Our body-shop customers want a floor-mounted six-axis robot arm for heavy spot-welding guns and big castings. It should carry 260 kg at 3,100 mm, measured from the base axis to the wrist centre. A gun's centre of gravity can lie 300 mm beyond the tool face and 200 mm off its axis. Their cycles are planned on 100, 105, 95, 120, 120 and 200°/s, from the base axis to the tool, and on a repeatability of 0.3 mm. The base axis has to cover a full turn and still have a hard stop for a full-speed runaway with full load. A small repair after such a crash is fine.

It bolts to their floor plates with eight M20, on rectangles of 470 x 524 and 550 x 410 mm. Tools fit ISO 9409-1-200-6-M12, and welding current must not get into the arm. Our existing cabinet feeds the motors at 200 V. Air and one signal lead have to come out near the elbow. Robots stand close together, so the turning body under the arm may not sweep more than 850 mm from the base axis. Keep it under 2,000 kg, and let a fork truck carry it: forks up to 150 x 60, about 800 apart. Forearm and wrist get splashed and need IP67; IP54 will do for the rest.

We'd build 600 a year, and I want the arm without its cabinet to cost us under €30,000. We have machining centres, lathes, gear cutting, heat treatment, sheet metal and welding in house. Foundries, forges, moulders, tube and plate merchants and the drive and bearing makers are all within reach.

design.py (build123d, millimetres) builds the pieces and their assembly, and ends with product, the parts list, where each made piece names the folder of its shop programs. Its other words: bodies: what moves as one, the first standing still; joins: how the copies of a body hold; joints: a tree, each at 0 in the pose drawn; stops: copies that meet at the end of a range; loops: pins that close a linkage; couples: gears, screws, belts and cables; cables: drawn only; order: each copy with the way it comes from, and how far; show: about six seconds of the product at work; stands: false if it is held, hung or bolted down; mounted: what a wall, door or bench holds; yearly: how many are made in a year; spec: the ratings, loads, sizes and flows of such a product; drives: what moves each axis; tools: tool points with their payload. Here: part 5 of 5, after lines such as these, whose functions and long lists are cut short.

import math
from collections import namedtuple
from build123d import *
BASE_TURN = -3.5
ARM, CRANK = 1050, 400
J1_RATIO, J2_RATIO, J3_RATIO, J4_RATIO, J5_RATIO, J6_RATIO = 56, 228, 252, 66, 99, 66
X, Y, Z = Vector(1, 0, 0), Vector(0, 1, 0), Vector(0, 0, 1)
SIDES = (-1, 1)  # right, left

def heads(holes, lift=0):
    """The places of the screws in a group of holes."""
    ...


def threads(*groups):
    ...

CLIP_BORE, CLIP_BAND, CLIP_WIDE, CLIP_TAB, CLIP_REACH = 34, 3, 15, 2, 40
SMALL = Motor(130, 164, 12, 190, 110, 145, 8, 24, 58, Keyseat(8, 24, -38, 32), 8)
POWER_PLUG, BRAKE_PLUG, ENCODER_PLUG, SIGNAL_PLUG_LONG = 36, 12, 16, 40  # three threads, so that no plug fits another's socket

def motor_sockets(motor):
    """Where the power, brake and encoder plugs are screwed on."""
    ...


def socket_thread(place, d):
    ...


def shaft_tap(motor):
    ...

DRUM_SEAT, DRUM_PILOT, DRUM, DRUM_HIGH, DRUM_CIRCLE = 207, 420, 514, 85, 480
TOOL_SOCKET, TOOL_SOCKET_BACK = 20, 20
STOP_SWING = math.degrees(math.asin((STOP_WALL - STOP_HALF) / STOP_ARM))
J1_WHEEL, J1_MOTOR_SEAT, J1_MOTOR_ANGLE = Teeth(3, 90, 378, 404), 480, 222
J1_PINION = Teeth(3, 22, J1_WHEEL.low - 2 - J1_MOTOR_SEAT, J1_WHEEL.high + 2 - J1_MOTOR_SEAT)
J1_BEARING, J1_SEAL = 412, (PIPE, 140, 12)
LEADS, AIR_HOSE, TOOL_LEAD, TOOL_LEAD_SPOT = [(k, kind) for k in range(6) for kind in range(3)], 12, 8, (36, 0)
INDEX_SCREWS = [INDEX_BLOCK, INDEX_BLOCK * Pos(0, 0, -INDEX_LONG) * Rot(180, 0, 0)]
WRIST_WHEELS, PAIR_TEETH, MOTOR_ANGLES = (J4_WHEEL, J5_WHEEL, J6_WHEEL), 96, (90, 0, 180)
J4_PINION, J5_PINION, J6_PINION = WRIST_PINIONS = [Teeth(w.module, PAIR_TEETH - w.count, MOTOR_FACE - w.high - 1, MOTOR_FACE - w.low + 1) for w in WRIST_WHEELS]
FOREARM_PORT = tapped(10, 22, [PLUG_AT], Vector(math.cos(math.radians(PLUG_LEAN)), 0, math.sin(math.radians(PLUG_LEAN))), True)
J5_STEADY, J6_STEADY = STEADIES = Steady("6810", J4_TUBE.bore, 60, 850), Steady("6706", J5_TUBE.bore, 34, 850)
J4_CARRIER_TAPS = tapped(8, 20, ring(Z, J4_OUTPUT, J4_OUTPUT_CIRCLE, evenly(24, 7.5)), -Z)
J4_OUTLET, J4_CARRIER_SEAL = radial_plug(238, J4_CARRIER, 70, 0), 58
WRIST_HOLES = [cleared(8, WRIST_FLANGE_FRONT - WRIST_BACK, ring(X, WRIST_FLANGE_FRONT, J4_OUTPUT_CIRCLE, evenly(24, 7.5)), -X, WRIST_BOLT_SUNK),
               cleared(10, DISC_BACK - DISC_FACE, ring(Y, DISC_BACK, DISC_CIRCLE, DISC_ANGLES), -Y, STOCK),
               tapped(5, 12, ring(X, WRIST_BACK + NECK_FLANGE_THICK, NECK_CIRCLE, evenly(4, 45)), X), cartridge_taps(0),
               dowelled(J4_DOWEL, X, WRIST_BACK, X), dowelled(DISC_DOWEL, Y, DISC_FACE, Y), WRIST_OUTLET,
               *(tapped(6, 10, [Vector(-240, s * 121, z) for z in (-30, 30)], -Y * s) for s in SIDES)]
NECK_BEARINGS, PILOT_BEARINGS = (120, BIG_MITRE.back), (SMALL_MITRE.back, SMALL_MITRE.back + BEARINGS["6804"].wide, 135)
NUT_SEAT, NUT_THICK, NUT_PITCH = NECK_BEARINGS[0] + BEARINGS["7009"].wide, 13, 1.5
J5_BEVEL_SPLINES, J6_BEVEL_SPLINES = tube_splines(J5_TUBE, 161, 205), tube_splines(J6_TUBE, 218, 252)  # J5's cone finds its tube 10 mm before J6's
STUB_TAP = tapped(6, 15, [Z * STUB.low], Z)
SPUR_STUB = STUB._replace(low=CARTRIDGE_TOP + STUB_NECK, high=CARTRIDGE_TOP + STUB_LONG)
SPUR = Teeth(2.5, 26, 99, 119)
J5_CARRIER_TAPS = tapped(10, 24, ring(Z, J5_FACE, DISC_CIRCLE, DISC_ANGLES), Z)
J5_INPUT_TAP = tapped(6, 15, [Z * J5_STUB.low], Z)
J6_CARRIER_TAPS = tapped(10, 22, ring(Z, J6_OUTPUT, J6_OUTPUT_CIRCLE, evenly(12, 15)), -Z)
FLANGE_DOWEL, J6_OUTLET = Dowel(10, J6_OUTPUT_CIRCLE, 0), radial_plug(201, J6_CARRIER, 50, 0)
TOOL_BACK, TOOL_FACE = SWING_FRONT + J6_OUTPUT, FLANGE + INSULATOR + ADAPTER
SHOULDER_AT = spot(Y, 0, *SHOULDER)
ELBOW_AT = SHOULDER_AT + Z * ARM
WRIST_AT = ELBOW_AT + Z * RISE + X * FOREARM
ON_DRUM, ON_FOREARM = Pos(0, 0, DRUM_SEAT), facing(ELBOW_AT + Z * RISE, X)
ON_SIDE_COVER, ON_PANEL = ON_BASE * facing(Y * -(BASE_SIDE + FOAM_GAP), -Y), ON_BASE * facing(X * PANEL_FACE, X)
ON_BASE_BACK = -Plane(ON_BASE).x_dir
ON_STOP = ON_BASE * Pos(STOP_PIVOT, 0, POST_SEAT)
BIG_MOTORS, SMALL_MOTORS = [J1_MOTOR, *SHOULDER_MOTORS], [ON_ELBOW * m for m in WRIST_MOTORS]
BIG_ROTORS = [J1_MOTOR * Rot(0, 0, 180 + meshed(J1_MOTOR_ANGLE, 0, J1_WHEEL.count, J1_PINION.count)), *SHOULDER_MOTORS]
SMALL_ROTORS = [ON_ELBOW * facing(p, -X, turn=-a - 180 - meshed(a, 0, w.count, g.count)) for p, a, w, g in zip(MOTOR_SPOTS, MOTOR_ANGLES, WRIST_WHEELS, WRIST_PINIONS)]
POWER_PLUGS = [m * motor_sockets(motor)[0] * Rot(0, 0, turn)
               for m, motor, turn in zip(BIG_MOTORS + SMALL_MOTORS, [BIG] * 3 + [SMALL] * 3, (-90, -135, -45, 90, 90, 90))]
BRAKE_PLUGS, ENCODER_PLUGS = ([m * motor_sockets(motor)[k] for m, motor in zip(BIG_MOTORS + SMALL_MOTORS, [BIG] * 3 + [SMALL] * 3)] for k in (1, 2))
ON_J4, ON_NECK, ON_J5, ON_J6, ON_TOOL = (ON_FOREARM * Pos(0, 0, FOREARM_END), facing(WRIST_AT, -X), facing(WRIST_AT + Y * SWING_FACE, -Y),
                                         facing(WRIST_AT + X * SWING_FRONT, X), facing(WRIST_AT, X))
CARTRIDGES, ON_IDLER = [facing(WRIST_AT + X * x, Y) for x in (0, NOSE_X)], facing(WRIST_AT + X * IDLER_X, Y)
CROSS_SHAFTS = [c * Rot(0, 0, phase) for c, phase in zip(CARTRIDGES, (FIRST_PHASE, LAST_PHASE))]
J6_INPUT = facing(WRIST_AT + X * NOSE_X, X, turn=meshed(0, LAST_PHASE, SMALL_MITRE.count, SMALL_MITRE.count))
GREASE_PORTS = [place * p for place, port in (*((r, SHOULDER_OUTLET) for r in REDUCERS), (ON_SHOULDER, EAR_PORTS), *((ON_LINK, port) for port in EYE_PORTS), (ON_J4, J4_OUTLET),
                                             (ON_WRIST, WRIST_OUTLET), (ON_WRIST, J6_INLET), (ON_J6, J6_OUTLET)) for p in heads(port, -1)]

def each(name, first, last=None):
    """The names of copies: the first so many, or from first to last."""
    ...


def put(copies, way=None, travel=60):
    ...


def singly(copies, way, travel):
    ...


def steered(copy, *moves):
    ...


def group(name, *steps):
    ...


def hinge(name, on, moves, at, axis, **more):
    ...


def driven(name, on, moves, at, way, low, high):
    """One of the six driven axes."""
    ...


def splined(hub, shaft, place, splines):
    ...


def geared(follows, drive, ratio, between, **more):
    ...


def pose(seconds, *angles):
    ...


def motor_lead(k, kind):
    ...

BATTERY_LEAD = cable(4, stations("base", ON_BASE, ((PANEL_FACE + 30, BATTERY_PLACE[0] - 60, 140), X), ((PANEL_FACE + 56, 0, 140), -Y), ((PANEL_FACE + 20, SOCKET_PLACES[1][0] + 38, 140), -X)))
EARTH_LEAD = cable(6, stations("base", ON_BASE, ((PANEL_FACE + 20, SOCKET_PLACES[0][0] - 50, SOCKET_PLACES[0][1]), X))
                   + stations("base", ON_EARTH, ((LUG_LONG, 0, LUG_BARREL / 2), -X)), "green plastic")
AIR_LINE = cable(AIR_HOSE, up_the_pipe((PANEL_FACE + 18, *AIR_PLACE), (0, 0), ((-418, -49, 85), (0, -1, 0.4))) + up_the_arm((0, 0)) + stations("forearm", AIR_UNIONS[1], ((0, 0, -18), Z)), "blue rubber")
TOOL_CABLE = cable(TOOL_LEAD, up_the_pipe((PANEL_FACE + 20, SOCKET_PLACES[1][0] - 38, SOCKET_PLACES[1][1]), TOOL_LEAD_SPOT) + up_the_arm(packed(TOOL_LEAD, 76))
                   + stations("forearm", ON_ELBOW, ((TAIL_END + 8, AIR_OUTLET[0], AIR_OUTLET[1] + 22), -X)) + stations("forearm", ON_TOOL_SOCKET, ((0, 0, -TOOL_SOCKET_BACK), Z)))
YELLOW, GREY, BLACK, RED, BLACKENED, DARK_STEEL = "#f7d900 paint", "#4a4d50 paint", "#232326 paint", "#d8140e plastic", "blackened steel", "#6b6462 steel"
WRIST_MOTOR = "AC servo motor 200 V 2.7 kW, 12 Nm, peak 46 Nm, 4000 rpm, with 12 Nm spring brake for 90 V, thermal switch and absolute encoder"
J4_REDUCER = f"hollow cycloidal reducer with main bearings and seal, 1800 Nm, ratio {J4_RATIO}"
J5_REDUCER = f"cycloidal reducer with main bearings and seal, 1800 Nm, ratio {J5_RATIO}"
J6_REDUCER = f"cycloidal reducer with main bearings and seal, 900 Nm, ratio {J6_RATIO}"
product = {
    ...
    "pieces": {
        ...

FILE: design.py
        "Screw M8x12": {"bought": "ISO4762 M8x12", "finish": BLACKENED},
        "Crank": {"folder": "crank", "material": "ductile iron", "finish": YELLOW},
        "Bearing 6030 inner": {"bought": "sealed ball bearing 6030-2RS", "finish": "steel", "material": "bearing steel 100Cr6"},
        "Bearing 6030 outer": {"bought": "sealed ball bearing 6030-2RS", "finish": "steel", "material": "bearing steel 100Cr6"},
        "Link": {"folder": "link", "material": "ductile iron", "finish": YELLOW},
        "Link shim": {"bought": "shim DIN 988 40x50x1", "finish": "steel", "material": "steel C45"},
        "Link pin": {"folder": "link_pin", "material": "alloy steel 42CrMo4", "finish": BLACKENED},
        "Upper link pin": {"folder": "upper_link_pin", "material": "alloy steel 42CrMo4", "finish": BLACKENED},
        "Screw M16x130": {"bought": "ISO4762 M16x130", "finish": BLACKENED},
        "Bearing 32010 inner": {"bought": "taper roller bearing 32010 with sealing ring", "finish": "steel", "material": "bearing steel 100Cr6"},
        "Bearing 32010 outer": {"bought": "taper roller bearing 32010 with sealing ring", "finish": "steel", "material": "bearing steel 100Cr6"},
        "Link gasket": {"folder": "link_gasket", "material": "rubber NBR", "finish": "black rubber"},
        "Link cap": {"folder": "link_cap", "material": "mild steel S235", "finish": BLACK},
        "Screw M5x16": {"bought": "ISO4762 M5x16", "finish": BLACKENED},
        "Elbow housing": {"folder": "elbow_housing", "material": "ductile iron", "finish": YELLOW},
        "Elbow seal": {"bought": "shaft seal DIN 3760 A 70x100x10", "finish": "black rubber", "material": "rubber NBR"},
        "Bearing 32014 inner": {"bought": "taper roller bearing 32014", "finish": "steel", "material": "bearing steel 100Cr6"},
        "Bearing 32014 outer": {"bought": "taper roller bearing 32014", "finish": "steel", "material": "bearing steel 100Cr6"},
        "Elbow shim": {"bought": "shim DIN 988 56x70x1", "finish": "steel", "material": "steel C45"},
        "Elbow pin": {"folder": "elbow_pin", "material": "alloy steel 42CrMo4", "finish": BLACKENED},
        "Screw M20x140": {"bought": "ISO4762 M20x140", "finish": BLACKENED},
        "Elbow gasket": {"folder": "elbow_gasket", "material": "rubber NBR", "finish": "black rubber"},
        "Elbow cap": {"folder": "elbow_cap", "material": "mild steel S235", "finish": "#38383e paint"},
        "Left elbow cap": {"folder": "left_elbow_cap", "material": "mild steel S235", "finish": "#38383e paint"},
        "Harness clip": {"bought": f"rubber-lined cable clamp DIN 3016, {CLIP_BORE} x {CLIP_WIDE}", "finish": "zinc steel", "grams": 35},
        "O ring 230": {"bought": "ORING 225.2x3", "finish": "black rubber", "material": "rubber NBR"},
        "Wrist motor stator": {"bought": WRIST_MOTOR, "finish": "#2c2a26 paint", "grams": 7000, "threads": [socket_thread(p, d) for p, d in zip(motor_sockets(SMALL), (POWER_PLUG, BRAKE_PLUG))]},
        "Wrist motor rotor": {"bought": WRIST_MOTOR, "finish": "steel", "grams": 3500, "threads": threads(shaft_tap(SMALL))},
        "Wrist motor brake": {"bought": WRIST_MOTOR, "finish": "zinc steel", "grams": 1600},
        "Wrist motor encoder cap": {"bought": WRIST_MOTOR, "finish": RED, "grams": 600, "threads": [socket_thread(motor_sockets(SMALL)[2], ENCODER_PLUG)]},
        "Wrist motor encoder board": {"bought": WRIST_MOTOR, "finish": "green plastic", "grams": 25},
        "O ring 110": {"bought": "ORING 105.2x3", "finish": "black rubber", "material": "rubber NBR"},
        "Key 8x32": {"bought": "parallel key DIN 6885 A 8x7x32", "finish": "steel", "material": "steel C45"},
        "Screw M8x25": {"bought": "ISO4762 M8x25", "finish": BLACKENED},
        "J4 pinion": {"folder": "j4_pinion", "material": "case-hardening steel 16MnCr5", "finish": "steel"},
        "J5 pinion": {"folder": "j5_pinion", "material": "case-hardening steel 16MnCr5", "finish": "steel"},

        "J6 pinion": {"folder": "j6_pinion", "material": "case-hardening steel 16MnCr5", "finish": "steel"},
        "Screw M8x40": {"bought": "ISO4762 M8x40", "finish": BLACKENED},
        "Power plug": {"bought": "keyed angled motor plug, 4 poles, 630 V 75 A, peak 110 A", "finish": "black plastic", "grams": 160, "threads": [{**socket_thread(Pos(), POWER_PLUG), "male": False}]},
        "Brake plug": {"bought": "keyed round plug M12, 2 poles, 125 V 4 A", "finish": "black plastic", "grams": 22, "threads": [{**socket_thread(Pos(), BRAKE_PLUG), "male": False}]},
        "Encoder plug": {"bought": "keyed screened round plug M16, 10 poles, 60 V 3 A", "finish": "black plastic", "grams": 30, "threads": [{**socket_thread(Pos(), ENCODER_PLUG), "male": False}]},
        "Hood": {"folder": "hood", "material": "steel DC01", "finish": YELLOW},
        "Hood front": {"folder": "hood_front", "material": "steel DC01", "finish": YELLOW},
        "Hood back": {"folder": "hood_back", "material": "steel DC01", "finish": YELLOW},
        "Elbow box": {"folder": "elbow_box", "material": "mild steel S235", "finish": YELLOW},
        "Box lid": {"folder": "box_lid", "material": "mild steel S235", "finish": YELLOW},
        "Tool socket": {"bought": "keyed round panel socket M20x1.5 with its gasket, 19 poles, 60 V 4 A", "finish": "zinc steel", "grams": 55,
                        "threads": [{"male": True, "d": TOOL_SOCKET, "pitch": 1.5, "from": (0, 0, 0), "to": (0, 0, -TOOL_SOCKET_BACK)}]},
        "Socket nut": {"bought": "gland locknut M20x1.5", "finish": "brass", "grams": 6, "threads": [{"male": False, "d": TOOL_SOCKET, "pitch": 1.5, "from": (0, 0, 0), "to": (0, 0, 4)}]},
        "Cable tray": {"folder": "cable_tray", "material": "steel DC01", "finish": BLACK},
        "Forearm": {"folder": "forearm", "material": "ductile iron", "finish": YELLOW},
        "Screw M12x45": {"bought": "ISO4762 M12x45", "finish": BLACKENED},
        "J4 gear": {"folder": "j4_gear", "material": "case-hardening steel 16MnCr5", "finish": "steel"},
        "J4 tube": {"folder": "j4_tube", "material": "structural steel S355", "finish": "steel"},
        "J5 gear": {"folder": "j5_gear", "material": "case-hardening steel 16MnCr5", "finish": "steel"},
        "J5 tube": {"folder": "j5_tube", "material": "structural steel S355", "finish": "steel"},
        "J6 gear": {"folder": "j6_gear", "material": "case-hardening steel 16MnCr5", "finish": "steel"},
        "J6 tube": {"folder": "j6_tube", "material": "structural steel S355", "finish": "steel"},
        "J4 sleeve": {"folder": "j4_sleeve", "material": "structural steel S355", "finish": "steel"},
        "J5 sleeve": {"folder": "j5_sleeve", "material": "structural steel S355", "finish": "steel"},
        "J6 sleeve": {"folder": "j6_sleeve", "material": "structural steel S355", "finish": "steel"},
        "J5 steady": {"folder": "j5_steady", "material": "aluminium 6061-T6", "finish": "aluminium"},
        "J6 steady": {"folder": "j6_steady", "material": "aluminium 6061-T6", "finish": "aluminium"},
        "Bearing 6810 inner": {"bought": "sealed ball bearing 6810-2RZ", "finish": "steel", "material": "bearing steel 100Cr6"},
        "Bearing 6810 outer": {"bought": "sealed ball bearing 6810-2RZ", "finish": "steel", "material": "bearing steel 100Cr6"},
        "Bearing 6706 inner": {"bought": "sealed ball bearing 6706-2RZ", "finish": "steel", "material": "bearing steel 100Cr6"},
        "Bearing 6706 outer": {"bought": "sealed ball bearing 6706-2RZ", "finish": "steel", "material": "bearing steel 100Cr6"},
        "O ring 70": {"bought": "ORING 66.8x2", "finish": "black rubber", "material": "rubber NBR"},
        "O ring 40": {"bought": "ORING 36.8x2", "finish": "black rubber", "material": "rubber NBR"},
        "J4 shaft seal": {"bought": "shaft seal DIN 3760 A 85x110x12, FKM", "finish": "brown rubber", "material": "rubber FKM"},
        "J5 shaft seal": {"bought": "shaft seal DIN 3760 A 55x72x8, FKM", "finish": "brown rubber", "material": "rubber FKM"},
        "J6 shaft seal": {"bought": "shaft seal DIN 3760 A 30x42x7, FKM", "finish": "brown rubber", "material": "rubber FKM"},
        "J4 input seal": {"bought": "shaft seal DIN 3760 A 80x100x10, FKM", "finish": "brown rubber", "material": "rubber FKM"},
        "Bearing 6917 inner": {"bought": "ball bearing 6917", "finish": "steel", "material": "bearing steel 100Cr6"},
        "Bearing 6917 outer": {"bought": "ball bearing 6917", "finish": "steel", "material": "bearing steel 100Cr6"},
        "Bearing 6911 inner": {"bought": "ball bearing 6911", "finish": "steel", "material": "bearing steel 100Cr6"},
        "Bearing 6911 outer": {"bought": "ball bearing 6911", "finish": "steel", "material": "bearing steel 100Cr6"},
        "Bearing 6906 inner": {"bought": "ball bearing 6906", "finish": "steel", "material": "bearing steel 100Cr6"},
        "Bearing 6906 outer": {"bought": "ball bearing 6906", "finish": "steel", "material": "bearing steel 100Cr6"},
        "Bearing 6205 inner": {"bought": "BEARING 6205", "finish": "steel"},
        "Bearing 6205 outer": {"bought": "BEARING 6205", "finish": "steel"},
        "J4 reducer case": {"bought": J4_REDUCER, "finish": "#3a3a40 paint", "grams": 10500, "threads": threads(J4_OUTLET)},
        "J4 reducer carrier": {"bought": J4_REDUCER, "finish": "steel", "grams": 17000, "threads": threads(J4_CARRIER_TAPS)},
        "J4 reducer input": {"bought": J4_REDUCER, "finish": "steel", "grams": 2400},
        "O ring 150": {"bought": "ORING 145.2x3", "finish": "black rubber", "material": "rubber NBR"},
        "Wrist body": {"folder": "wrist_body", "material": "ductile iron", "finish": YELLOW},
        "Screw M10x40": {"bought": "ISO4762 M10x40", "finish": BLACKENED},
        "Wrist bumper": {"folder": "wrist_bumper", "material": "rubber NBR", "finish": "black rubber"},
        "Neck cartridge": {"folder": "neck_cartridge", "material": "steel C45", "finish": "steel"},
        "Screw M5x20": {"bought": "ISO4762 M5x20", "finish": BLACKENED},
        "J5 bevel shaft": {"folder": "j5_bevel_shaft", "material": "alloy steel 42CrMo4", "finish": "steel", "threads": [{"male": True, "d": 45, "pitch": NUT_PITCH, "from": (0, 0, NUT_SEAT), "to": (0, 0, NUT_SEAT + NUT_THICK + 1)}]},
        "Bearing 7009 inner": {"bought": "sealed angular contact ball bearing 7009-2RZ", "finish": "steel", "material": "bearing steel 100Cr6"},
        "Bearing 7009 outer": {"bought": "sealed angular contact ball bearing 7009-2RZ", "finish": "steel", "material": "bearing steel 100Cr6"},
        "Locknut": {"bought": "self-locking ring nut GUK M45x1.5", "finish": "steel", "material": "steel C45", "threads": [{"male": False, "d": 45, "pitch": NUT_PITCH, "from": (0, 0, 0), "to": (0, 0, NUT_THICK)}]},
        "Neck spacer": {"folder": "neck_spacer", "material": "steel C45", "finish": "steel"},
        "Neck seal": {"bought": "shaft seal DIN 3760 A 52x68x8, FKM", "finish": "brown rubber", "material": "rubber FKM"},
        "J5 mitre pinion": {"bought": "hardened and ground mitre gear, module 3, 30 teeth, bore 45", "finish": "steel", "material": "case-hardening steel 16MnCr5"},
        "Key 6x20": {"bought": "parallel key DIN 6885 A 6x6x20", "finish": "steel", "material": "steel C45"},
        "J6 bevel shaft": {"folder": "j6_bevel_shaft", "material": "alloy steel 42CrMo4", "finish": "steel"},
        "Bearing 6804 inner": {"bought": "BEARING 6804", "finish": "steel"},
        "Bearing 6804 outer": {"bought": "BEARING 6804", "finish": "steel"},
        "Pilot spacer": {"folder": "pilot_spacer", "material": "steel C45", "finish": "steel"},
        "J6 neck seal": {"bought": "shaft seal DIN 3760 A 22x32x7, FKM", "finish": "brown rubber", "material": "rubber FKM"},
        "J6 mitre gear": {"bought": "hardened and ground mitre gear, module 2.5, 20 teeth, splined bore 0.8 x 23", "finish": "steel", "material": "case-hardening steel 16MnCr5"},
        "Mitre shim": {"bought": "shim ring 20x23x1", "finish": "steel", "material": "steel C45"},
        "Neck shim": {"bought": "shim ring 45x54x1", "finish": "steel", "material": "steel C45"},
        "Shaft washer": {"folder": "shaft_washer", "material": "steel C45", "finish": BLACKENED},
        "Swing housing": {"folder": "swing_housing", "material": "ductile iron", "finish": YELLOW},
        "Cross cartridge": {"folder": "cross_cartridge", "material": "steel C45", "finish": "steel"},
        "Screw M5x45": {"bought": "ISO4762 M5x45", "finish": BLACKENED},
        "Cross shaft": {"folder": "cross_shaft", "material": "alloy steel 42CrMo4", "finish": "steel"},
        "Bearing 6004 inner": {"bought": "BEARING 6004", "finish": "steel"},
        "Bearing 6004 outer": {"bought": "BEARING 6004", "finish": "steel"},
        "Wrist seal": {"bought": "shaft seal DIN 3760 A 80x95x8", "finish": "black rubber", "material": "rubber NBR"},
        "Bearing 6816 inner": {"bought": "ball bearing 6816", "finish": "steel", "material": "bearing steel 100Cr6"},
        "Bearing 6816 outer": {"bought": "ball bearing 6816", "finish": "steel", "material": "bearing steel 100Cr6"},
        "Wrist gear": {"folder": "wrist_gear", "material": "case-hardening steel 16MnCr5", "finish": "steel"},
        "Idler gear": {"folder": "idler_gear", "material": "case-hardening steel 16MnCr5", "finish": "steel"},
        "Idler pin": {"folder": "idler_pin", "material": "alloy steel 42CrMo4", "finish": "steel"},
        "Bearing 6003 inner": {"bought": "BEARING 6003", "finish": "steel"},
        "Bearing 6003 outer": {"bought": "BEARING 6003", "finish": "steel"},
        "Screw M6x35": {"bought": "ISO4762 M6x35", "finish": BLACKENED},
        "Oblong gasket": {"folder": "oblong_gasket", "material": "rubber NBR", "finish": "black rubber"},
        "Oblong cover": {"folder": "oblong_cover", "material": "aluminium 6061-T6", "finish": YELLOW},
        "J5 reducer case": {"bought": J5_REDUCER, "finish": BLACKENED, "grams": 6500},
        "J5 reducer carrier": {"bought": J5_REDUCER, "finish": "steel", "grams": 17000, "threads": threads(J5_CARRIER_TAPS)},
        "J5 reducer input": {"bought": J5_REDUCER, "finish": "steel", "grams": 650, "threads": threads(J5_INPUT_TAP)},
        "J5 mitre wheel": {"bought": "hardened and ground mitre gear, module 3, 30 teeth, splined bore 0.8 x 23", "finish": "steel", "material": "case-hardening steel 16MnCr5"},
        "Round cover": {"folder": "round_cover", "material": "aluminium 6061-T6", "finish": YELLOW},
        "J6 reducer case": {"bought": J6_REDUCER, "finish": "#3a3a40 paint", "grams": 5200, "threads": threads(J6_OUTLET)},
        "J6 reducer carrier": {"bought": J6_REDUCER, "finish": "steel", "grams": 10500, "threads": threads(J6_CARRIER_TAPS)},
        "J6 reducer input": {"bought": J6_REDUCER, "finish": "steel", "grams": 350, "threads": threads(STUB_TAP)},
        "O ring 190": {"bought": "ORING 185.2x3", "finish": "black rubber", "material": "rubber NBR"},
        "Tool flange": {"folder": "tool_flange", "material": "steel C45", "finish": DARK_STEEL},
        "Screw M10x30": {"bought": "ISO4762 M10x30", "finish": BLACKENED},
        "Dowel": {"bought": "zirconia dowel pin 12 h8 x 28", "finish": "white plastic", "grams": 19},
        "Insulator": {"folder": "insulator", "material": "phenolic laminate", "finish": "#7a3b22 plastic"},
        "Tool adapter": {"folder": "tool_adapter", "material": "steel C45", "finish": DARK_STEEL},
        "Insulating washer": {"bought": "glass-epoxy washer 12.5 x 31.5 x 2", "finish": "#7a3b22 plastic", "grams": 2.5},
        "Steel washer": {"bought": "heavy washer DIN 7349 13 x 30 x 6", "finish": BLACKENED, "material": "steel C45"},
    },
    "bodies": {
        "base": ["Base-1", "Cable pipe-1", "Stop pin-1", "Screw M20x100-1", *each("Foot stud", 2), *each("Nut M12", 2), "Dowel 12x24-1", "Side gasket-1", "Side cover-1", *each("Screw M8x16", 4),
            "Panel gasket-1", "Connector panel-1", *each("Screw M6x16", 6), "Power socket-1", "Signal socket-1", *each("Screw M4x10", 14), "Battery box-1", *each("Cell", 4),
            "Battery cap-1", "Air union-1", "Union nut-1", "Earth lug-1", "Screw M6x12-1", "Grease plug-1", "Gland plate-2", "Gland ring-2", *each("Screw M6x20", 5, 8),
            "J1 reducer case-1", "O ring 420-1", *each("Screw M12x110", 24)],
        "J1 stop": ["Stop post-1"],
        "forearm": ["Air union-2", "Union nut-2", "Tool socket-1", "Socket nut-1", "Link shim-2", "Upper link pin-1", "Bearing 32010 inner-2", "Bearing 32010 inner-4", "Screw M16x130-2",
            "Elbow housing-1", "Bearing 32014 inner-1", "Bearing 32014 inner-2", "Elbow shim-1", "Elbow shim-2", "Elbow pin-1", "Elbow pin-2", "Screw M20x140-1", "Screw M20x140-2",
            "Harness clip-2", "Screw M8x16-10", "O ring 230-1", *each("Wrist motor stator", 3), *each("Wrist motor brake", 3), *each("Wrist motor encoder cap", 3),
            *each("Wrist motor encoder board", 3), *each("O ring 110", 3), *each("Screw M8x25", 12), *each("Power plug", 4, 6), *each("Brake plug", 4, 6),
            *each("Encoder plug", 4, 6), "Hood-1", "Hood front-1", "Hood back-1", *each("Screw M6x12", 2, 11), "Elbow box-1", "Box lid-1", "Box lid-2", "Cable tray-1",
            *each("Grease plug", 5, 7), "Grease plug-18", "Forearm-1", *each("Dowel 10x20", 2), *each("Screw M12x45", 18), "J4 shaft seal-1", "J4 input seal-1",
            "Bearing 6917 outer-1", "Bearing 6205 outer-1", "J4 reducer case-1", "O ring 236-3", *each("Screw M12x40", 13, 24)],
        "turret": ["J1 reducer carrier-1", "O ring 380-1", "O ring 460-1", "Table-1", "Stop dog-1", *each("Screw M16x35", 4), *each("Dowel 12x24", 2, 7), *each("Dowel 20x60", 6), *each("Screw M16x70", 58),
            "Bearing 6826 outer-1", "Turret-1", "Pipe seal-1", *each("Screw M16x120", 6), *each("Screw M16x80", 8), *each("Grease plug", 2, 4), "Gland plate-1", "Gland ring-1",
            *each("Screw M6x20", 4), *each("Main motor stator", 3), *each("Main motor brake", 3), *each("Main motor encoder cap", 3), *each("Main motor encoder board", 3),
            *each("O ring 114", 3), *each("Screw M12x40", 12), "Shoulder reducer carrier-1", "Shoulder reducer carrier-2", "O ring 236-1", "O ring 236-2", "Shoulder plate-1",
            "Shoulder plate-2", *each("Screw M16x40", 24), "Cable bracket-1", "Cable bracket-2", *each("Screw M8x16", 5, 8), "Fork pocket-1", "Fork pocket-2",
            *each("Fork bracket", 4), *each("Screw M12x35", 8), *each("Power plug", 3), *each("Brake plug", 3), *each("Encoder plug", 3)],
        "J1 centre gear": ["J1 reducer input-1", "Centre gear-1", *each("Screw M8x30", 6), "Bearing 6826 inner-1"],
        "J1 rotor": ["Main motor rotor-1", "Key 10x45-1", "J1 pinion-1", "Screw M10x45-1"],
        "J2 rotor": ["Main motor rotor-2", "Key 10x45-2", "Shoulder reducer input-1", "Screw M10x80-1"],
        "J3 rotor": ["Main motor rotor-3", "Key 10x45-3", "Shoulder reducer input-2", "Screw M10x80-2"],
        "lower arm": ["Shoulder reducer case-1", "O ring 354-1", *each("Screw M12x55", 20), "Dowel 12x24-8", "Lower arm-1", *each("Screw M8x12", 2), "Bearing 6030 inner-1", "Elbow seal-1",
            "Elbow seal-2", "Bearing 32014 outer-1", "Bearing 32014 outer-2", "Elbow gasket-1", "Elbow gasket-2", "Elbow cap-1", "Left elbow cap-1",
            *each("Screw M5x16", 11, 18), "Harness clip-1", "Screw M8x16-9", "Grease plug-12", "Grease plug-14", "Grease plug-15"],
        "crank": ["Shoulder reducer case-2", "O ring 354-2", *each("Screw M12x55", 21, 40), "Dowel 12x24-9", "Crank-1", "Bearing 6030 outer-1", "Link shim-1", "Link pin-1",
            "Bearing 32010 inner-1", "Bearing 32010 inner-3", "Screw M16x130-1", "Grease plug-13"],
        "link": ["Link-1", *each("Bearing 32010 outer", 4), "Link gasket-1", "Link cap-1", *each("Screw M5x16", 10), "Grease plug-16", "Grease plug-17"],
        "J4 rotor": ["Wrist motor rotor-1", "Key 8x32-1", "J4 pinion-1", "Screw M8x40-1"],
        "J5 rotor": ["Wrist motor rotor-2", "Key 8x32-2", "J5 pinion-1", "Screw M8x40-2"],
        "J6 rotor": ["Wrist motor rotor-3", "Key 8x32-3", "J6 pinion-1", "Screw M8x40-3"],
        "J4 shaft": ["J4 gear-1", "J4 tube-1", "Bearing 6917 inner-1", "Bearing 6911 outer-1", "J5 shaft seal-1", "J4 reducer input-1", *each("J4 sleeve", 2),
            "J5 steady-1", *each("Bearing 6810 outer", 2), *each("O ring 70", 2)],
        "J5 shaft": ["J5 gear-1", "J5 tube-1", "Bearing 6911 inner-1", "Bearing 6906 outer-1", "J6 shaft seal-1", *each("J5 sleeve", 2), *each("Bearing 6810 inner", 2),
            "J6 steady-1", *each("Bearing 6706 outer", 2), *each("O ring 40", 2)],
        "J6 shaft": ["J6 gear-1", "J6 tube-1", "Bearing 6906 inner-1", "Bearing 6205 inner-1", *each("J6 sleeve", 2), *each("Bearing 6706 inner", 2)],
        "wrist": ["J4 reducer carrier-1", "J4 input seal-2", "O ring 150-1", "O ring 150-2", "Wrist body-1", "Dowel 8x16-1", "Dowel 10x20-3", "Grease plug-19", *each("Screw M8x40", 4, 27),
            *each("Screw M10x40", 10), "Wrist bumper-1", "Wrist bumper-2", "Neck cartridge-1", "Neck seal-1", *each("Screw M5x20", 4), "Bearing 7009 outer-1", "Bearing 7009 outer-2",
            "Cross cartridge-1", *each("Screw M5x45", 4), "Bearing 6004 outer-1", "Bearing 6004 outer-2", "Bearing 6816 inner-1", "J5 reducer carrier-1"],
        "J5 bevel shaft": ["J5 bevel shaft-1", "Bearing 7009 inner-1", "Bearing 7009 inner-2", "Neck spacer-1", "Locknut-1", "J5 mitre pinion-1", "Neck shim-1", "Key 6x20-1",
            *each("Bearing 6804 outer", 3), "J6 neck seal-1"],
        "J6 bevel shaft": ["J6 bevel shaft-1", *each("Bearing 6804 inner", 3), "Pilot spacer-1", "J6 mitre gear-1", "Mitre shim-1", "Shaft washer-1", "Screw M6x16-7"],
        "J6 first cross shaft": ["J6 mitre gear-2", "Mitre shim-2", "Shaft washer-2", "Shaft washer-5", "Screw M6x16-8", "Screw M6x16-11", "Cross shaft-1", "Bearing 6004 inner-1", "Bearing 6004 inner-2"],
        "J6 last cross shaft": ["J6 mitre gear-3", "Mitre shim-3", "Shaft washer-3", "Shaft washer-6", "Screw M6x16-9", "Screw M6x16-12", "Cross shaft-2",
            "Bearing 6004 inner-3", "Bearing 6004 inner-4", "Wrist gear-2"],
        "J6 input": ["J6 mitre gear-4", "Mitre shim-4", "Shaft washer-4", "Screw M6x16-10", "J6 reducer input-1"],
        "swing": ["Swing housing-1", "Cross cartridge-2", *each("Screw M5x45", 5, 8), "Bearing 6004 outer-3", "Bearing 6004 outer-4", "Wrist seal-1",
            "Bearing 6816 outer-1", "Idler pin-1", "Bearing 6003 inner-1", "Bearing 6003 inner-2", "Screw M6x35-1", "Oblong gasket-1", "Oblong cover-1",
            *each("Screw M6x16", 13, 20), *each("Grease plug", 8, 11), "Grease plug-20", "Grease plug-21", "J5 reducer case-1", "O ring 230-2", "O ring 230-3", "Round cover-1",
            *each("Screw M10x40", 11, 22), "Dowel 8x16-2", "Dowel 8x16-3", "J6 reducer case-1", "O ring 190-1", *each("Screw M8x25", 13, 24)],
        "J6 first gear": ["Wrist gear-1"],
        "J6 idler": ["Idler gear-1", "Bearing 6003 outer-1", "Bearing 6003 outer-2"],
        "J5 input": ["J5 reducer input-1", "J5 mitre wheel-1", "Mitre shim-5", "Shaft washer-7", "Screw M6x16-21"],
        "flange": ["J6 reducer carrier-1", "Dowel 10x20-4", "Tool flange-1", *each("Screw M10x30", 12), "Dowel-1", "Dowel-2", "Insulator-1", "Tool adapter-1",
            *each("Insulating washer", 6), *each("Steel washer", 6), *each("Screw M12x40", 25, 30)],
    },
    # Screws are of class 12.9; those in shafts, pins and covers are set in thread locker, and the grease plugs and the three cartridges' flanges in sealant.
    # Welds are fillets, and butt welds on the drive tubes; the seams are not drawn
    # Bearing rings and the cross cartridges have light transition fits, and shoulders or screws locate them
    "joins": [
        ["Cable pipe-1", "Base-1", "press"], *([cell, "Battery box-1", "snap"] for cell in each("Cell", 4)),
        ["Bearing 6826 inner-1", "Centre gear-1", "press"], ["Pipe seal-1", "Turret-1", "press"],
        *([dowel, "Table-1", "press"] for dowel in each("Dowel 20x60", 6)),
        ["Fork bracket-1", "Fork pocket-1", "weld"], ["Fork bracket-2", "Fork pocket-1", "weld"], ["Fork bracket-3", "Fork pocket-2", "weld"],
        ["Fork bracket-4", "Fork pocket-2", "weld"], ["Bearing 6030 inner-1", "Lower arm-1", "press"], *([cup, "Link-1", "press"] for cup in each("Bearing 32010 outer", 4)),
        ["Link pin-1", "Crank-1", "press"], *([pin, "Elbow housing-1", "press"] for pin in ("Upper link pin-1", "Elbow pin-1", "Elbow pin-2")),
        *([cone, pin, "press"] for cone, pin in zip(each("Bearing 32010 inner", 4) + each("Bearing 32014 inner", 2), ["Link pin-1", "Upper link pin-1"] * 2 + each("Elbow pin", 2))),
        ["Elbow seal-1", "Lower arm-1", "press"], ["Elbow seal-2", "Lower arm-1", "press"], ["Bearing 32014 outer-1", "Lower arm-1", "press"],
        ["Bearing 32014 outer-2", "Lower arm-1", "press"], ["Hood front-1", "Hood-1", "weld"], ["Hood back-1", "Hood-1", "weld"],
        ["Box lid-1", "Elbow box-1", "weld"], ["Box lid-2", "Elbow box-1", "weld"], *([f"J{k} sleeve-1", f"J{k} gear-1", "glue"] for k in (4, 5, 6)),
        *([sleeve, f"J{k} tube-1", "weld"] for k in (4, 5, 6) for sleeve in each(f"J{k} sleeve", 2)),
        *([inner, f"J{k} tube-1", "glue"] for k, steady in zip((5, 6), STEADIES) for inner in each(f"Bearing {steady.bearing} inner", 2)),
        *([outer, f"J{k} steady-1", "press"] for k, steady in zip((5, 6), STEADIES) for outer in each(f"Bearing {steady.bearing} outer", 2)),
        *([o_ring, f"J{k} tube-1", "press"] for k, steady in zip((4, 5), STEADIES) for o_ring in each(f"O ring {steady.seat}", 2)),
        ["J4 shaft seal-1", "Forearm-1", "press"], ["J5 shaft seal-1", "J4 gear-1", "press"], ["J6 shaft seal-1", "J5 gear-1", "press"], ["J4 input seal-1", "Forearm-1", "press"],
        ["J4 input seal-2", "J4 reducer carrier-1", "press"], ["Neck seal-1", "Neck cartridge-1", "press"], ["J6 neck seal-1", "J5 bevel shaft-1", "press"],
        ["Bearing 6917 inner-1", "J4 gear-1", "press"], ["Bearing 6917 outer-1", "Forearm-1", "press"],
        ["Bearing 6911 inner-1", "J5 gear-1", "press"], ["Bearing 6911 outer-1", "J4 gear-1", "press"], ["Bearing 6906 inner-1", "J6 gear-1", "press"],
        ["Bearing 6906 outer-1", "J5 gear-1", "press"], ["Bearing 6205 inner-1", "J6 gear-1", "press"], ["Wrist bumper-1", "Wrist body-1", "glue"],
        ["Wrist bumper-2", "Wrist body-1", "glue"], ["Bearing 7009 inner-1", "J5 bevel shaft-1", "press"], ["Bearing 7009 inner-2", "J5 bevel shaft-1", "press"],
        ["Bearing 7009 outer-1", "Neck cartridge-1", "press"], ["Bearing 7009 outer-2", "Neck cartridge-1", "press"],
        *([inner, "J6 bevel shaft-1", "press"] for inner in each("Bearing 6804 inner", 3)), *([outer, "J5 bevel shaft-1", "press"] for outer in each("Bearing 6804 outer", 3)),
        ["Cross cartridge-1", "Wrist body-1", "press"],
        ["Cross cartridge-2", "Swing housing-1", "press"], ["Bearing 6004 inner-1", "Cross shaft-1", "press"], ["Bearing 6004 inner-2", "Cross shaft-1", "press"],
        ["Bearing 6004 inner-3", "Cross shaft-2", "press"], ["Bearing 6004 inner-4", "Cross shaft-2", "press"],
        ["Bearing 6004 outer-1", "Cross cartridge-1", "press"], ["Bearing 6004 outer-2", "Cross cartridge-1", "press"],
        ["Bearing 6004 outer-3", "Cross cartridge-2", "press"], ["Bearing 6004 outer-4", "Cross cartridge-2", "press"], ["Wrist seal-1", "Swing housing-1", "press"],
        ["Bearing 6816 inner-1", "Cross cartridge-1", "press"], ["Bearing 6003 inner-1", "Idler pin-1", "press"], ["Bearing 6003 inner-2", "Idler pin-1", "press"],
        ["Bearing 6003 outer-1", "Idler gear-1", "press"], ["Bearing 6003 outer-2", "Idler gear-1", "press"], ["Dowel-1", "Tool flange-1", "glue"],
        ["Dowel-2", "Tool flange-1", "glue"],
        *([dowel, seat, "press"] for dowel, seat in zip(each("Dowel 12x24", 9) + each("Dowel 10x20", 4) + each("Dowel 8x16", 3), (
            "Base-1", "J1 reducer carrier-1", "Table-1", "Turret-1", "Turret-1", *each("Shoulder plate", 2), "Lower arm-1", "Crank-1",
            "Elbow housing-1", "Forearm-1", "Wrist body-1", "J6 reducer carrier-1", "J4 reducer carrier-1", "Swing housing-1", "Swing housing-1"))),
    ],
    "joints": [
        driven("J1", "base", "turret", Z * DRUM_SEAT, Z, -180 + BASE_TURN, 180 + BASE_TURN),
        hinge("J1 stop", "base", "J1 stop", ON_STOP.position, Z, range=[-STOP_SWING, STOP_SWING], holds_by="load"),  # it swings freely, until the dog has pushed it to a wall
        # J2 and J3 reach the ends of their ranges only together: the controller keeps J2 + J3, the elbow's angle, within 64 degrees either way
        driven("J2", "turret", "lower arm", SHOULDER_AT, Y, -75, 75),
        driven("J3", "turret", "crank", SHOULDER_AT, -Y, -121, 90),
        hinge("elbow", "lower arm", "forearm", ELBOW_AT, -Y),
        hinge("link pin", "crank", "link", SHOULDER_AT - X * CRANK, Y),
        driven("J4", "forearm", "wrist", ON_J4.position, X, -360, 360),
        driven("J5", "wrist", "swing", WRIST_AT, -Y, -125, 125),
        driven("J6", "swing", "flange", ON_J6.position, X, -360, 360),
        hinge("J1 centre gear", "turret", "J1 centre gear", Z * J1_BEARING, Z),
        *(hinge(f"J{k + 1} rotor", "turret", f"J{k + 1} rotor", m.position, Plane(m).z_dir) for k, m in enumerate(BIG_MOTORS)),
        *(hinge(f"J{k + 4} rotor", "forearm", f"J{k + 4} rotor", m.position, X) for k, m in enumerate(SMALL_MOTORS)),
        *(hinge(f"J{k} shaft", "forearm", f"J{k} shaft", ON_FOREARM.position, X) for k in (4, 5, 6)),
        *(hinge(f"J{k} bevel shaft", "wrist", f"J{k} bevel shaft", WRIST_AT - X * NECK_BEARINGS[1], X) for k in (5, 6)),
        hinge("J6 first gear", "swing", "J6 first gear", WRIST_AT + Y * SPUR.low, Y),
        hinge("J5 input", "wrist", "J5 input", ON_J5.position, -Y),
        hinge("J6 first cross shaft", "wrist", "J6 first cross shaft", WRIST_AT, Y),
        hinge("J6 idler", "swing", "J6 idler", ON_IDLER.position, Y),
        hinge("J6 last cross shaft", "swing", "J6 last cross shaft", J6_INPUT.position, Y),
        hinge("J6 input", "swing", "J6 input", ON_J6.position, X),
    ],
    "stops": [{"joint": "J1 stop", "at": s * STOP_SWING, "between": ["Stop post-1", "Base-1"]} for s in SIDES],
    "loops": [
        {"between": ["link", "forearm"], "at": tuple(ELBOW_AT - X * CRANK), "axis": tuple(Y)},
        splined("J5 shaft", "J5 bevel shaft", ON_NECK, J5_BEVEL_SPLINES),
        splined("J6 first gear", "J6 first cross shaft", CROSS_SHAFTS[0], SPUR_STUB),
        splined("J6 shaft", "J6 bevel shaft", ON_NECK, J6_BEVEL_SPLINES),
    ],
    "couples": [
        geared("J1 centre gear", "J1", J1_RATIO, ["J1 reducer input-1", "J1 reducer carrier-1"], unit=True),
        geared("J1 rotor", "J1 centre gear", -J1_WHEEL.count / J1_PINION.count, ["J1 pinion-1", "Centre gear-1"]),
        geared("J2 rotor", "J2", -J2_RATIO, ["Shoulder reducer input-1", "Shoulder reducer case-1"], unit=True),
        geared("J3 rotor", "J3", -J3_RATIO, ["Shoulder reducer input-2", "Shoulder reducer case-2"], unit=True),
        geared("J4 shaft", "J4", J4_RATIO, ["J4 reducer input-1", "J4 reducer carrier-1"], unit=True),
        geared("J5 input", "J5", -J5_RATIO, ["J5 reducer input-1", "J5 reducer case-1"], unit=True),
        geared("J5 bevel shaft", "J5 input", 1, ["J5 mitre pinion-1", "J5 mitre wheel-1"]),
        geared("J6 input", "J6", J6_RATIO, ["J6 reducer input-1", "J6 reducer carrier-1"], unit=True),
        geared("J6 last cross shaft", "J6 input", -1, ["J6 mitre gear-3", "J6 mitre gear-4"]),
        geared("J6 idler", "J6 last cross shaft", -1, ["Idler gear-1", "Wrist gear-2"]),
        geared("J6 first gear", "J6 idler", -1, ["Wrist gear-1", "Idler gear-1"]),
        geared("J6 bevel shaft", "J6 first cross shaft", 1, ["J6 mitre gear-1", "J6 mitre gear-2"]),
        *(geared(f"J{k} rotor", f"J{k} shaft", -w.count / p.count, [f"J{k} pinion-1", f"J{k} gear-1"]) for k, w, p in zip((4, 5, 6), WRIST_WHEELS, WRIST_PINIONS)),
    ],
    "drives": [  # motor torque x ratio x 0.75 to 0.85, within what the reducer bears
        *({"joint": f"J{k}", "by": [f"Main motor stator-{k}", f"Main motor rotor-{k}"], "rated": rated, "peak": peak, "speed": speed, "brake": True}
          for k, rated, peak, speed in ((1, 7000, 17500, 100), (2, 7700, 20000, 105), (3, 8000, 20000, 95))),
        *({"joint": f"J{k + 3}", "by": [f"Wrist motor stator-{k}", f"Wrist motor rotor-{k}"], "rated": rated, "peak": 2.5 * rated, "speed": speed, "brake": True,
           **({"with": "J4"} if k > 1 else {})} for k, rated, speed in ((1, 1800, 120), (2, 1800, 120), (3, 900, 200))),  # J6's motor turns with J5 as well
    ],
    "tools": [{"on": "Tool adapter-1", "at": tuple(WRIST_AT + X * TOOL_FACE), "payload_kg": 260}],
    "order": [
        put(["Base-1"]),
        put(["Cable pipe-1"], Z), put(["Grease plug-1"], Plane(ON_SIDE_COVER).z_dir, 150), put(["Earth lug-1"], ON_BASE_BACK, 120), put(["Screw M6x12-1"], ON_BASE_BACK, 120),
        put(["Dowel 12x24-1"], Z, 20), put(each("Foot stud", 2), Z, 40), put(each("Nut M12", 2), Z, 45),
        group("J1 reducer", put(["J1 reducer case-1", "J1 reducer carrier-1", "J1 reducer input-1"]), put(["O ring 420-1"], -Z, 20), put(["O ring 380-1"], Z, 90), put(["Dowel 12x24-2"], Z, 20)),
        put(["@J1 reducer"], Z, 320), put(each("Screw M12x110", 24), Z, 120),
        put(["Table-1"], Z, 200), put(each("Screw M16x70", 18), Z, 80), put(["O ring 460-1"], Z, 110), put(["Dowel 12x24-3"], Z, 20), put(each("Dowel 20x60", 6), Z, 40), put(["Stop dog-1"], X, 30), put(each("Screw M16x35", 4), X, 45),
        put(["Centre gear-1"], Z, 120), put(each("Screw M8x30", 6), Z), put(["Bearing 6826 inner-1", "Bearing 6826 outer-1"], Z, 80),
        group("turret", put(["Turret-1"]), put(["Pipe seal-1"], -Z, 90)),
        put(["@turret"], Z, 130), put([*each("Screw M16x120", 6), *each("Screw M16x80", 8)], Z, 130), put(["Grease plug-2"], Z, 20),
        put(["Gland plate-1"], Z, 30), put(["Gland ring-1"], Z, 30), put(each("Screw M6x20", 4), Z, 30),
        *(steered(copy, ON_BASE_BACK * 50, Z * 11, ON_BASE_BACK * 90) for copy in ("Gland plate-2", "Gland ring-2")), put(each("Screw M6x20", 5, 8), ON_BASE_BACK, 120),
        group("J1 motor", put(["Main motor stator-1", "Main motor rotor-1", "Main motor brake-1", "Main motor encoder cap-1", "Main motor encoder board-1"]), put(["O ring 114-1"], -Z, 80), put(["Key 10x45-1"], Plane(BIG_ROTORS[0]).x_dir, 15), put(["J1 pinion-1"], -Z), put(["Screw M10x45-1"], -Z, 70)),
        put(["@J1 motor"], Z, 250), put(each("Screw M12x40", 4), Z),
        group("arm and crank", put(["Lower arm-1"]), *(put([screw], Plane(p).z_dir, 20) for screw, p in zip(each("Screw M8x12", 2), INDEX_SCREWS)),
              put(["Bearing 6030 inner-1", "Bearing 6030 outer-1"], Y), put(["Crank-1"], Y)),
        put(["@arm and crank"], Z, 550),
        group("J2 reducer", put(["Shoulder reducer case-1", "Shoulder reducer carrier-1"]), put(["O ring 354-1"], Y, 20), put(["O ring 236-1"], -Y, 20)),
        group("J2 plate", put(["Shoulder plate-1"]), put(["Dowel 12x24-6"], Y, 30)),
        put(["Dowel 12x24-4", "Dowel 12x24-8"], -Y, 130), put(["@J2 reducer"], -Y, 150), put(each("Screw M12x55", 20), -Y, 150), put(["@J2 plate"], -Y), put([*each("Screw M16x40", 12), *each("Screw M16x70", 19, 38), "Grease plug-3"], -Y, 80),
        group("J2 motor", put(["Main motor stator-2", "Main motor rotor-2", "Main motor brake-2", "Main motor encoder cap-2", "Main motor encoder board-2"]), put(["O ring 114-2"], Y, 80), put(["Key 10x45-2"], X, 15), put(["Shoulder reducer input-1"], Y), put(["Screw M10x80-1"], Y, 90)),
        put(["@J2 motor"], -Y, 160), put(each("Screw M12x40", 5, 8), -Y),
        group("J3 reducer", put(["Shoulder reducer case-2", "Shoulder reducer carrier-2"]), put(["O ring 354-2"], -Y, 20), put(["O ring 236-2"], Y, 20)),
        group("J3 plate", put(["Shoulder plate-2"]), put(["Dowel 12x24-7"], -Y, 30)),
        put(["Dowel 12x24-5", "Dowel 12x24-9"], Y, 130), put(["@J3 reducer"], Y, 150), put(each("Screw M12x55", 21, 40), Y, 150), put(["@J3 plate"], Y), put([*each("Screw M16x40", 13, 24), *each("Screw M16x70", 39, 58), "Grease plug-4"], Y, 80),
        group("J3 motor", put(["Main motor stator-3", "Main motor rotor-3", "Main motor brake-3", "Main motor encoder cap-3", "Main motor encoder board-3"]), put(["O ring 114-3"], -Y, 80), put(["Key 10x45-3"], -X, 15), put(["Shoulder reducer input-2"], -Y), put(["Screw M10x80-2"], -Y, 90)),
        put(["@J3 motor"], Y, 160), put(each("Screw M12x40", 9, 12), Y),

        put(["Harness clip-1"], -X, 180), put(["Screw M8x16-9"], -X, 180),
        group("elbow", put(["Elbow housing-1"]), put(["Grease plug-5"], Y + Z, 20), put(["Grease plug-6"], -Z, 20), put(["Dowel 10x20-1"], X, 20), put(["Harness clip-2"], -Z, 100), put(["Screw M8x16-10"], -Z, 100)),
        put(["@elbow"], Z, 180),
        # A pin's outer cone is pressed on at the bench; a stepped sleeve then pushes pin and cup together, so the rollers carry none of it.
        group("right elbow pin", put(["Elbow pin-1"]), put(["Bearing 32014 inner-1", "Bearing 32014 outer-1"], Y, 120)),
        put(["Elbow shim-1"], -Y, 160), put(["Elbow seal-1"], -Y, 90), put(["@right elbow pin"], -Y, 160), put(["Screw M20x140-1"], -Y, 190),
        put(["Elbow gasket-1"], -Y, 20), put(["Elbow cap-1"], -Y, 20), put(each("Screw M5x16", 11, 14), -Y, 25),
        group("left elbow pin", put(["Elbow pin-2"]), put(["Bearing 32014 inner-2", "Bearing 32014 outer-2"], -Y, 120)),
        put(["Elbow shim-2"], Y, 160), put(["Elbow seal-2"], Y, 90), put(["@left elbow pin"], Y, 160), put(["Screw M20x140-2"], Y, 190),
        put(["Elbow gasket-2"], Y, 20), put(["Left elbow cap-1"], Y, 20), put(each("Screw M5x16", 15, 18), Y, 25),
        group("link", put(["Link-1"]), put(["Bearing 32010 inner-1", "Bearing 32010 inner-2", "Bearing 32010 outer-1", "Bearing 32010 outer-2"], -Y, 30), put(["Bearing 32010 inner-4", "Bearing 32010 outer-4"], Y, 50)),
        group("lower link pin", put(["Link pin-1"]), put(["Bearing 32010 inner-3", "Bearing 32010 outer-3"], -Y, 120)),
        put(each("Link shim", 2), Y, 135), put(["@link"], -X, 150), put(["@lower link pin"], Y, 135), put(["Upper link pin-1"], Y, 135), put(each("Screw M16x130", 2), Y, 160),
        put(["Link gasket-1"], Y, 20), put(["Link cap-1"], Y, 20), put(each("Screw M5x16", 10), Y, 25),
        *(group(f"J{k} weldment", put([f"J{k} tube-1"]), put([f"J{k} sleeve-1"], -X, 20), put([f"J{k} sleeve-2"], X, 20)) for k in (4, 5, 6)),
        *(group(f"J{k} steady", put([f"J{k} steady-1"]), *(step for n, way in ((1, -X), (2, X)) for step in (
            put([f"Bearing {s.bearing} inner-{n}", f"Bearing {s.bearing} outer-{n}"], way, 20), put([f"O ring {s.seat}-{n}"], way, 20)))) for k, s in zip((5, 6), STEADIES)),
        *(group(f"J{k} tube", put([f"@J{k} weldment"]), put([f"@J{k} steady"], X, 850)) for k in (5, 6)),
        group("J4 gear", put(["J4 gear-1"]), put(["Bearing 6917 inner-1", "Bearing 6917 outer-1"], X, 100), put(["J5 shaft seal-1"], -X, 30), put(["Bearing 6911 inner-1", "Bearing 6911 outer-1"], -X, 30)),
        group("J6 gear", put(["J6 gear-1"]), put(["Bearing 6906 inner-1", "Bearing 6906 outer-1"], X, 145), put(["Bearing 6205 inner-1", "Bearing 6205 outer-1"], -X, 30)),
        group("shafts", put(["J5 gear-1"]), put(["J6 shaft seal-1"], -X, 30), put(["@J6 gear"], -X, 145),
              put(["@J4 gear"], X, 130), put(["@J6 tube"], X, 70), put(["@J5 tube"], X, 1560), put(["@J4 weldment"], X, 1560)),
        group("forearm", put(["Forearm-1"]), put(["Grease plug-7"], Plane(ON_FOREARM * heads(FOREARM_PORT)[0]).z_dir, 20), put(["J4 input seal-1", "Dowel 10x20-2"], X, 80),
              put(["J4 shaft seal-1"], -X, 40), put(["@shafts"], -X, 1640)),
        put(["O ring 230-1"], X, 100), put(["@forearm"], X, 200), *singly(each("Screw M12x45", 18), X, 160),
        group("J4 motor", put(["Wrist motor stator-1", "Wrist motor rotor-1", "Wrist motor brake-1", "Wrist motor encoder cap-1", "Wrist motor encoder board-1"]), put(["O ring 110-1"], X, 70), put(["Key 8x32-1"], Plane(SMALL_ROTORS[0]).x_dir, 15), put(["J4 pinion-1"], X), put(["Screw M8x40-1"], X, 90)),
        group("J5 motor", put(["Wrist motor stator-2", "Wrist motor rotor-2", "Wrist motor brake-2", "Wrist motor encoder cap-2", "Wrist motor encoder board-2"]), put(["O ring 110-2"], X, 70), put(["Key 8x32-2"], Plane(SMALL_ROTORS[1]).x_dir, 15), put(["J5 pinion-1"], X), put(["Screw M8x40-2"], X, 70)),
        group("J6 motor", put(["Wrist motor stator-3", "Wrist motor rotor-3", "Wrist motor brake-3", "Wrist motor encoder cap-3", "Wrist motor encoder board-3"]), put(["O ring 110-3"], X, 70), put(["Key 8x32-3"], Plane(SMALL_ROTORS[2]).x_dir, 15), put(["J6 pinion-1"], X), put(["Screw M8x40-3"], X)),
        put(["@J4 motor"], -X, 130), put(each("Screw M8x25", 4), -X, 30), put(["@J5 motor"], -X, 130), put(each("Screw M8x25", 5, 8), -X, 30), put(["@J6 motor"], -X, 130), put(each("Screw M8x25", 9, 12), -X, 30),
        group("J4 reducer", put(["J4 reducer case-1", "J4 reducer carrier-1", "J4 reducer input-1"]), put(["O ring 236-3"], -X, 140), put(["J4 input seal-2", "O ring 150-1", "Dowel 8x16-1"], X, 35)),
        put(["@J4 reducer"], X, 330), put(each("Screw M12x40", 13, 24), X),
        group("J6 bevel shaft", put(["J6 bevel shaft-1"]), put(["J6 neck seal-1"], X, 135), put(["Bearing 6804 inner-3", "Bearing 6804 outer-3"], X, 130), put(["Pilot spacer-1"], X, 120)),
        group("neck cartridge", put(["Neck cartridge-1"]), put(["Neck seal-1"], X, 30), put(["Neck spacer-1"], X, 70), put(["Bearing 7009 inner-2", "Bearing 7009 outer-2"], X, 30)),
        group("neck", put(["J5 bevel shaft-1"]), put(["Key 6x20-1"], Y, 15), put(["J5 mitre pinion-1"], -X, 180), put(["Neck shim-1"], -X, 150),
              put(["@neck cartridge"], -X, 150), put(["Bearing 7009 inner-1", "Bearing 7009 outer-1"], -X, 150), put(["Locknut-1"], -X, 130),
              put(["@J6 bevel shaft"], -X, 250), put(["Bearing 6804 inner-2", "Bearing 6804 outer-2"], X, 50), put(["Bearing 6804 inner-1", "Bearing 6804 outer-1"], X, 50),
              put(["Mitre shim-1"], X, 30), put(["J6 mitre gear-1"], X, 30), put(["Shaft washer-1"], X, 20), put(["Screw M6x16-7"], X, 25)),
        group("wrist body", put(["Wrist body-1"]), put(["@neck"], -X, 260), put(each("Screw M5x20", 4), -X, 30), put(["Wrist bumper-1"], -Z, 15), put(["Wrist bumper-2"], Z, 15)),
        put(["@wrist body"], X, 130), *singly(each("Screw M8x40", 4, 27), X, 50),
        group("first cartridge", put(["Cross cartridge-1"]), put(["Bearing 6816 inner-1", "Bearing 6816 outer-1"], -Y), put(["Bearing 6004 inner-1", "Bearing 6004 outer-1"], -Y, 20), put(["Cross shaft-1"], Y, 90),
              put(["Bearing 6004 inner-2", "Bearing 6004 outer-2"], Y, 40), put(["Mitre shim-2"], -Y, 30), put(["J6 mitre gear-2"], -Y, 30), put(["Shaft washer-2"], -Y, 20), put(["Screw M6x16-8"], -Y, 25)),
        group("last cartridge", put(["Cross cartridge-2"]), put(["Bearing 6004 inner-3", "Bearing 6004 outer-3"], -Y, 20), put(["Cross shaft-2"], Y, 90),
              put(["Bearing 6004 inner-4", "Bearing 6004 outer-4"], Y, 40), put(["Mitre shim-3"], -Y, 30), put(["J6 mitre gear-3"], -Y, 30), put(["Shaft washer-3"], -Y, 20), put(["Screw M6x16-9"], -Y, 25)),
        group("idler", put(["Idler pin-1"]), put(["Bearing 6003 inner-2", "Bearing 6003 outer-2"], -Y, 40), put(["Idler gear-1"], -Y, 40), put(["Bearing 6003 inner-1", "Bearing 6003 outer-1"], -Y, 20)),
        group("J5 reducer", put(["J5 reducer case-1", "J5 reducer carrier-1", "J5 reducer input-1"]), put(["O ring 230-2"], Y, 70), put(["O ring 230-3"], -Y, 20), put(["O ring 150-2"], Y, 40),
              put(["Mitre shim-5"], Y, 40), put(["J5 mitre wheel-1"], Y, 40), put(["Shaft washer-7"], Y, 20), put(["Screw M6x16-21"], Y, 25)),
        group("J6 reducer", put(["J6 reducer case-1", "J6 reducer carrier-1", "J6 reducer input-1"]), put(["O ring 190-1"], -X, 50), put(["Dowel 10x20-4"], X, 20), put(["Mitre shim-4"], -X, 30), put(["J6 mitre gear-4"], -X, 30), put(["Shaft washer-4"], -X, 20), put(["Screw M6x16-10"], -X, 25)),
        put(["Swing housing-1"], X, 280), put(["Dowel 10x20-3", "Dowel 8x16-2"], -Y, 80), put(["@J5 reducer"], -Y, 120),
        *(steered(screw, Y * 55, Z * math.copysign(80, p.Z)) for screw, p in zip(each("Screw M10x40", 10), WRIST_HOLES[1].spots)),
        put(["Round cover-1"], -Y, 30), put([*each("Screw M10x40", 11, 22), "Grease plug-11"], -Y),
        put(["Wrist seal-1"], Y), put(["@first cartridge"], Y, 120), put(each("Screw M5x45", 4), Y, 85), put(["@last cartridge"], Y, 120), put(each("Screw M5x45", 5, 8), Y, 85),
        put(each("Wrist gear", 2), Y, 40), put(["Shaft washer-5", "Shaft washer-6"], Y, 20), put(each("Screw M6x16", 11, 12), Y, 30), put(["@idler"], Y, 40), put(["Screw M6x35-1"], Y),
        put(["Oblong gasket-1"], Y, 20), put(["Oblong cover-1"], Y, 20), put([*each("Screw M6x16", 13, 20), *each("Grease plug", 8, 10)], Y, 30),
        put(["Dowel 8x16-3"], X, 20), put(["@J6 reducer"], X), put(each("Screw M8x25", 13, 24), X, 35),
        put(["Tool flange-1"], X, 20), put(each("Screw M10x30", 12), X, 50), put(each("Dowel", 2), X, 20), put(["Insulator-1"], X, 30), put(["Tool adapter-1"], X, 30),
        put(each("Insulating washer", 6), X, 30), put(each("Steel washer", 6), X, 30), put(each("Screw M12x40", 25, 30), X),
        *(put([f"Grease plug-{k}"], Plane(p).z_dir, 15) for k, p in enumerate(GREASE_PORTS, 12)),
        *(put([f"{name} plug-{k}"], Plane(p).z_dir, 15) for name, plugs in (("Power", POWER_PLUGS), ("Brake", BRAKE_PLUGS), ("Encoder", ENCODER_PLUGS)) for k, p in enumerate(plugs, 1)),
        put(["Cable bracket-1"], -Y, 20), put(["Screw M8x16-5", "Screw M8x16-6"], -Y, 25), put(["Cable bracket-2"], Y, 20), put(["Screw M8x16-7", "Screw M8x16-8"], Y, 25),
        put(["Cable tray-1"], -Z, 20), put(each("Screw M6x12", 8, 11), -Z, 20),
        group("elbow box", put(["Elbow box-1"]), put(["Box lid-1"], -Z, 20), put(["Box lid-2"], Z, 20), put(["Air union-2", "Tool socket-1"], -X, 25), put(["Union nut-2", "Socket nut-1"], X, 25)),
        put(["@elbow box"], -X, 40), put(["Screw M6x12-6", "Screw M6x12-7"], -Y, 20),
        group("hood", put(["Hood-1"]), put(["Hood front-1"], X, 20), put(["Hood back-1"], -X, 20)),
        put(["@hood"], Z, 300), put(each("Screw M6x12", 2, 5), X, 20),
        group("panel", put(["Connector panel-1"]), put(["Power socket-1", "Signal socket-1", "Battery box-1", "Air union-1"], ON_BASE_BACK, 40), put(["Union nut-1"], -ON_BASE_BACK, 20), put(each("Screw M4x10", 12), ON_BASE_BACK, 20), put(each("Cell", 4), ON_BASE_BACK, 50),
              put(["Battery cap-1"], ON_BASE_BACK, 20), put(["Screw M4x10-13", "Screw M4x10-14"], ON_BASE_BACK, 20)),
        put(["Panel gasket-1"], ON_BASE_BACK, 20), put(["@panel"], ON_BASE_BACK, 50), put(each("Screw M6x16", 6), ON_BASE_BACK, 25),
        *singly(["Side gasket-1", "Side cover-1"], Plane(ON_SIDE_COVER).z_dir, 20), put(each("Screw M8x16", 4), Plane(ON_SIDE_COVER).z_dir, 25),
        put(["Stop post-1"], Z, 30), put(["Stop pin-1"], Z, 100), put(["Screw M20x100-1"], Z, 160),
        group("right pocket", put(["Fork pocket-1"]), put(each("Fork bracket", 2), Y, 20)), put(["@right pocket"], -Y, 40), put(each("Screw M12x35", 4), -Y, 40),
        group("left pocket", put(["Fork pocket-2"]), put(each("Fork bracket", 3, 4), -Y, 20)), put(["@left pocket"], Y, 40), put(each("Screw M12x35", 5, 8), Y, 40),
    ],
    "show": [
        pose(1.4, -35, 30, -30, 0, -60, 0),
        pose(0.7, -35, 42, -42, 0, -48, 90),
        pose(1.2, -35, -20, 10, 0, -100, 90),
        pose(1.7, 150, 15, 15, 90, 45, -90),
        pose(1.4, 0, 0, 0, 0, 0, 0),
    ],
    # Rails, all from the controller's cabinet, which has their breaker and fuses, and where the stop button and the fence's switch open the drives' contactor and drop the brakes:
    #   200 V three-phase from six amplifier channels to the power socket: J1 to J3 30 A, peak 90 A for a second, on 4 x 6 mm2; J4 to J6 15 A, peak 55 A, on 4 x 2.5 mm2
    #   earth from the power socket to its own screw in the base on 10 mm2, and to each motor on the fourth core
    #   90 V DC from the brake outputs to the signal socket: 0.4 A a brake, on 2 x 0.75 mm2
    #   5 V DC, 0.3 A an encoder, with its serial pair and the motor's thermal switch, from the axis card to the signal socket, on a screened lead
    #   6 V from the four cells through their fuse to the signal socket, and on in the encoder leads: it keeps the counts
    #   24 V DC, 2 A, with the tool's inputs and outputs and its breakage switch, from the I/O card to the signal socket, and on to the socket on the elbow box
    #   air at 5 bar from the panel's union to the one on the elbow box
    "cables": [*(motor_lead(*lead) for lead in LEADS), BATTERY_LEAD, EARTH_LEAD, AIR_LINE, TOOL_CABLE],
    "stands": False,
    "mounted": ["Base-1"],  # by eight M20 bolts in the floor plate of a fenced cell
    "spec": {"grams": 1_800_000, "volts": 200, "ip": 54,  # the body's; forearm and wrist are IP67
             "mates": [["Tool adapter-1", "PCD 200"]], "loads": [{"on": "Tool adapter-1", "newtons": 2550, "way": (0, 0, -1), "at": tuple(WRIST_AT + X * TOOL_FACE)}]},
}
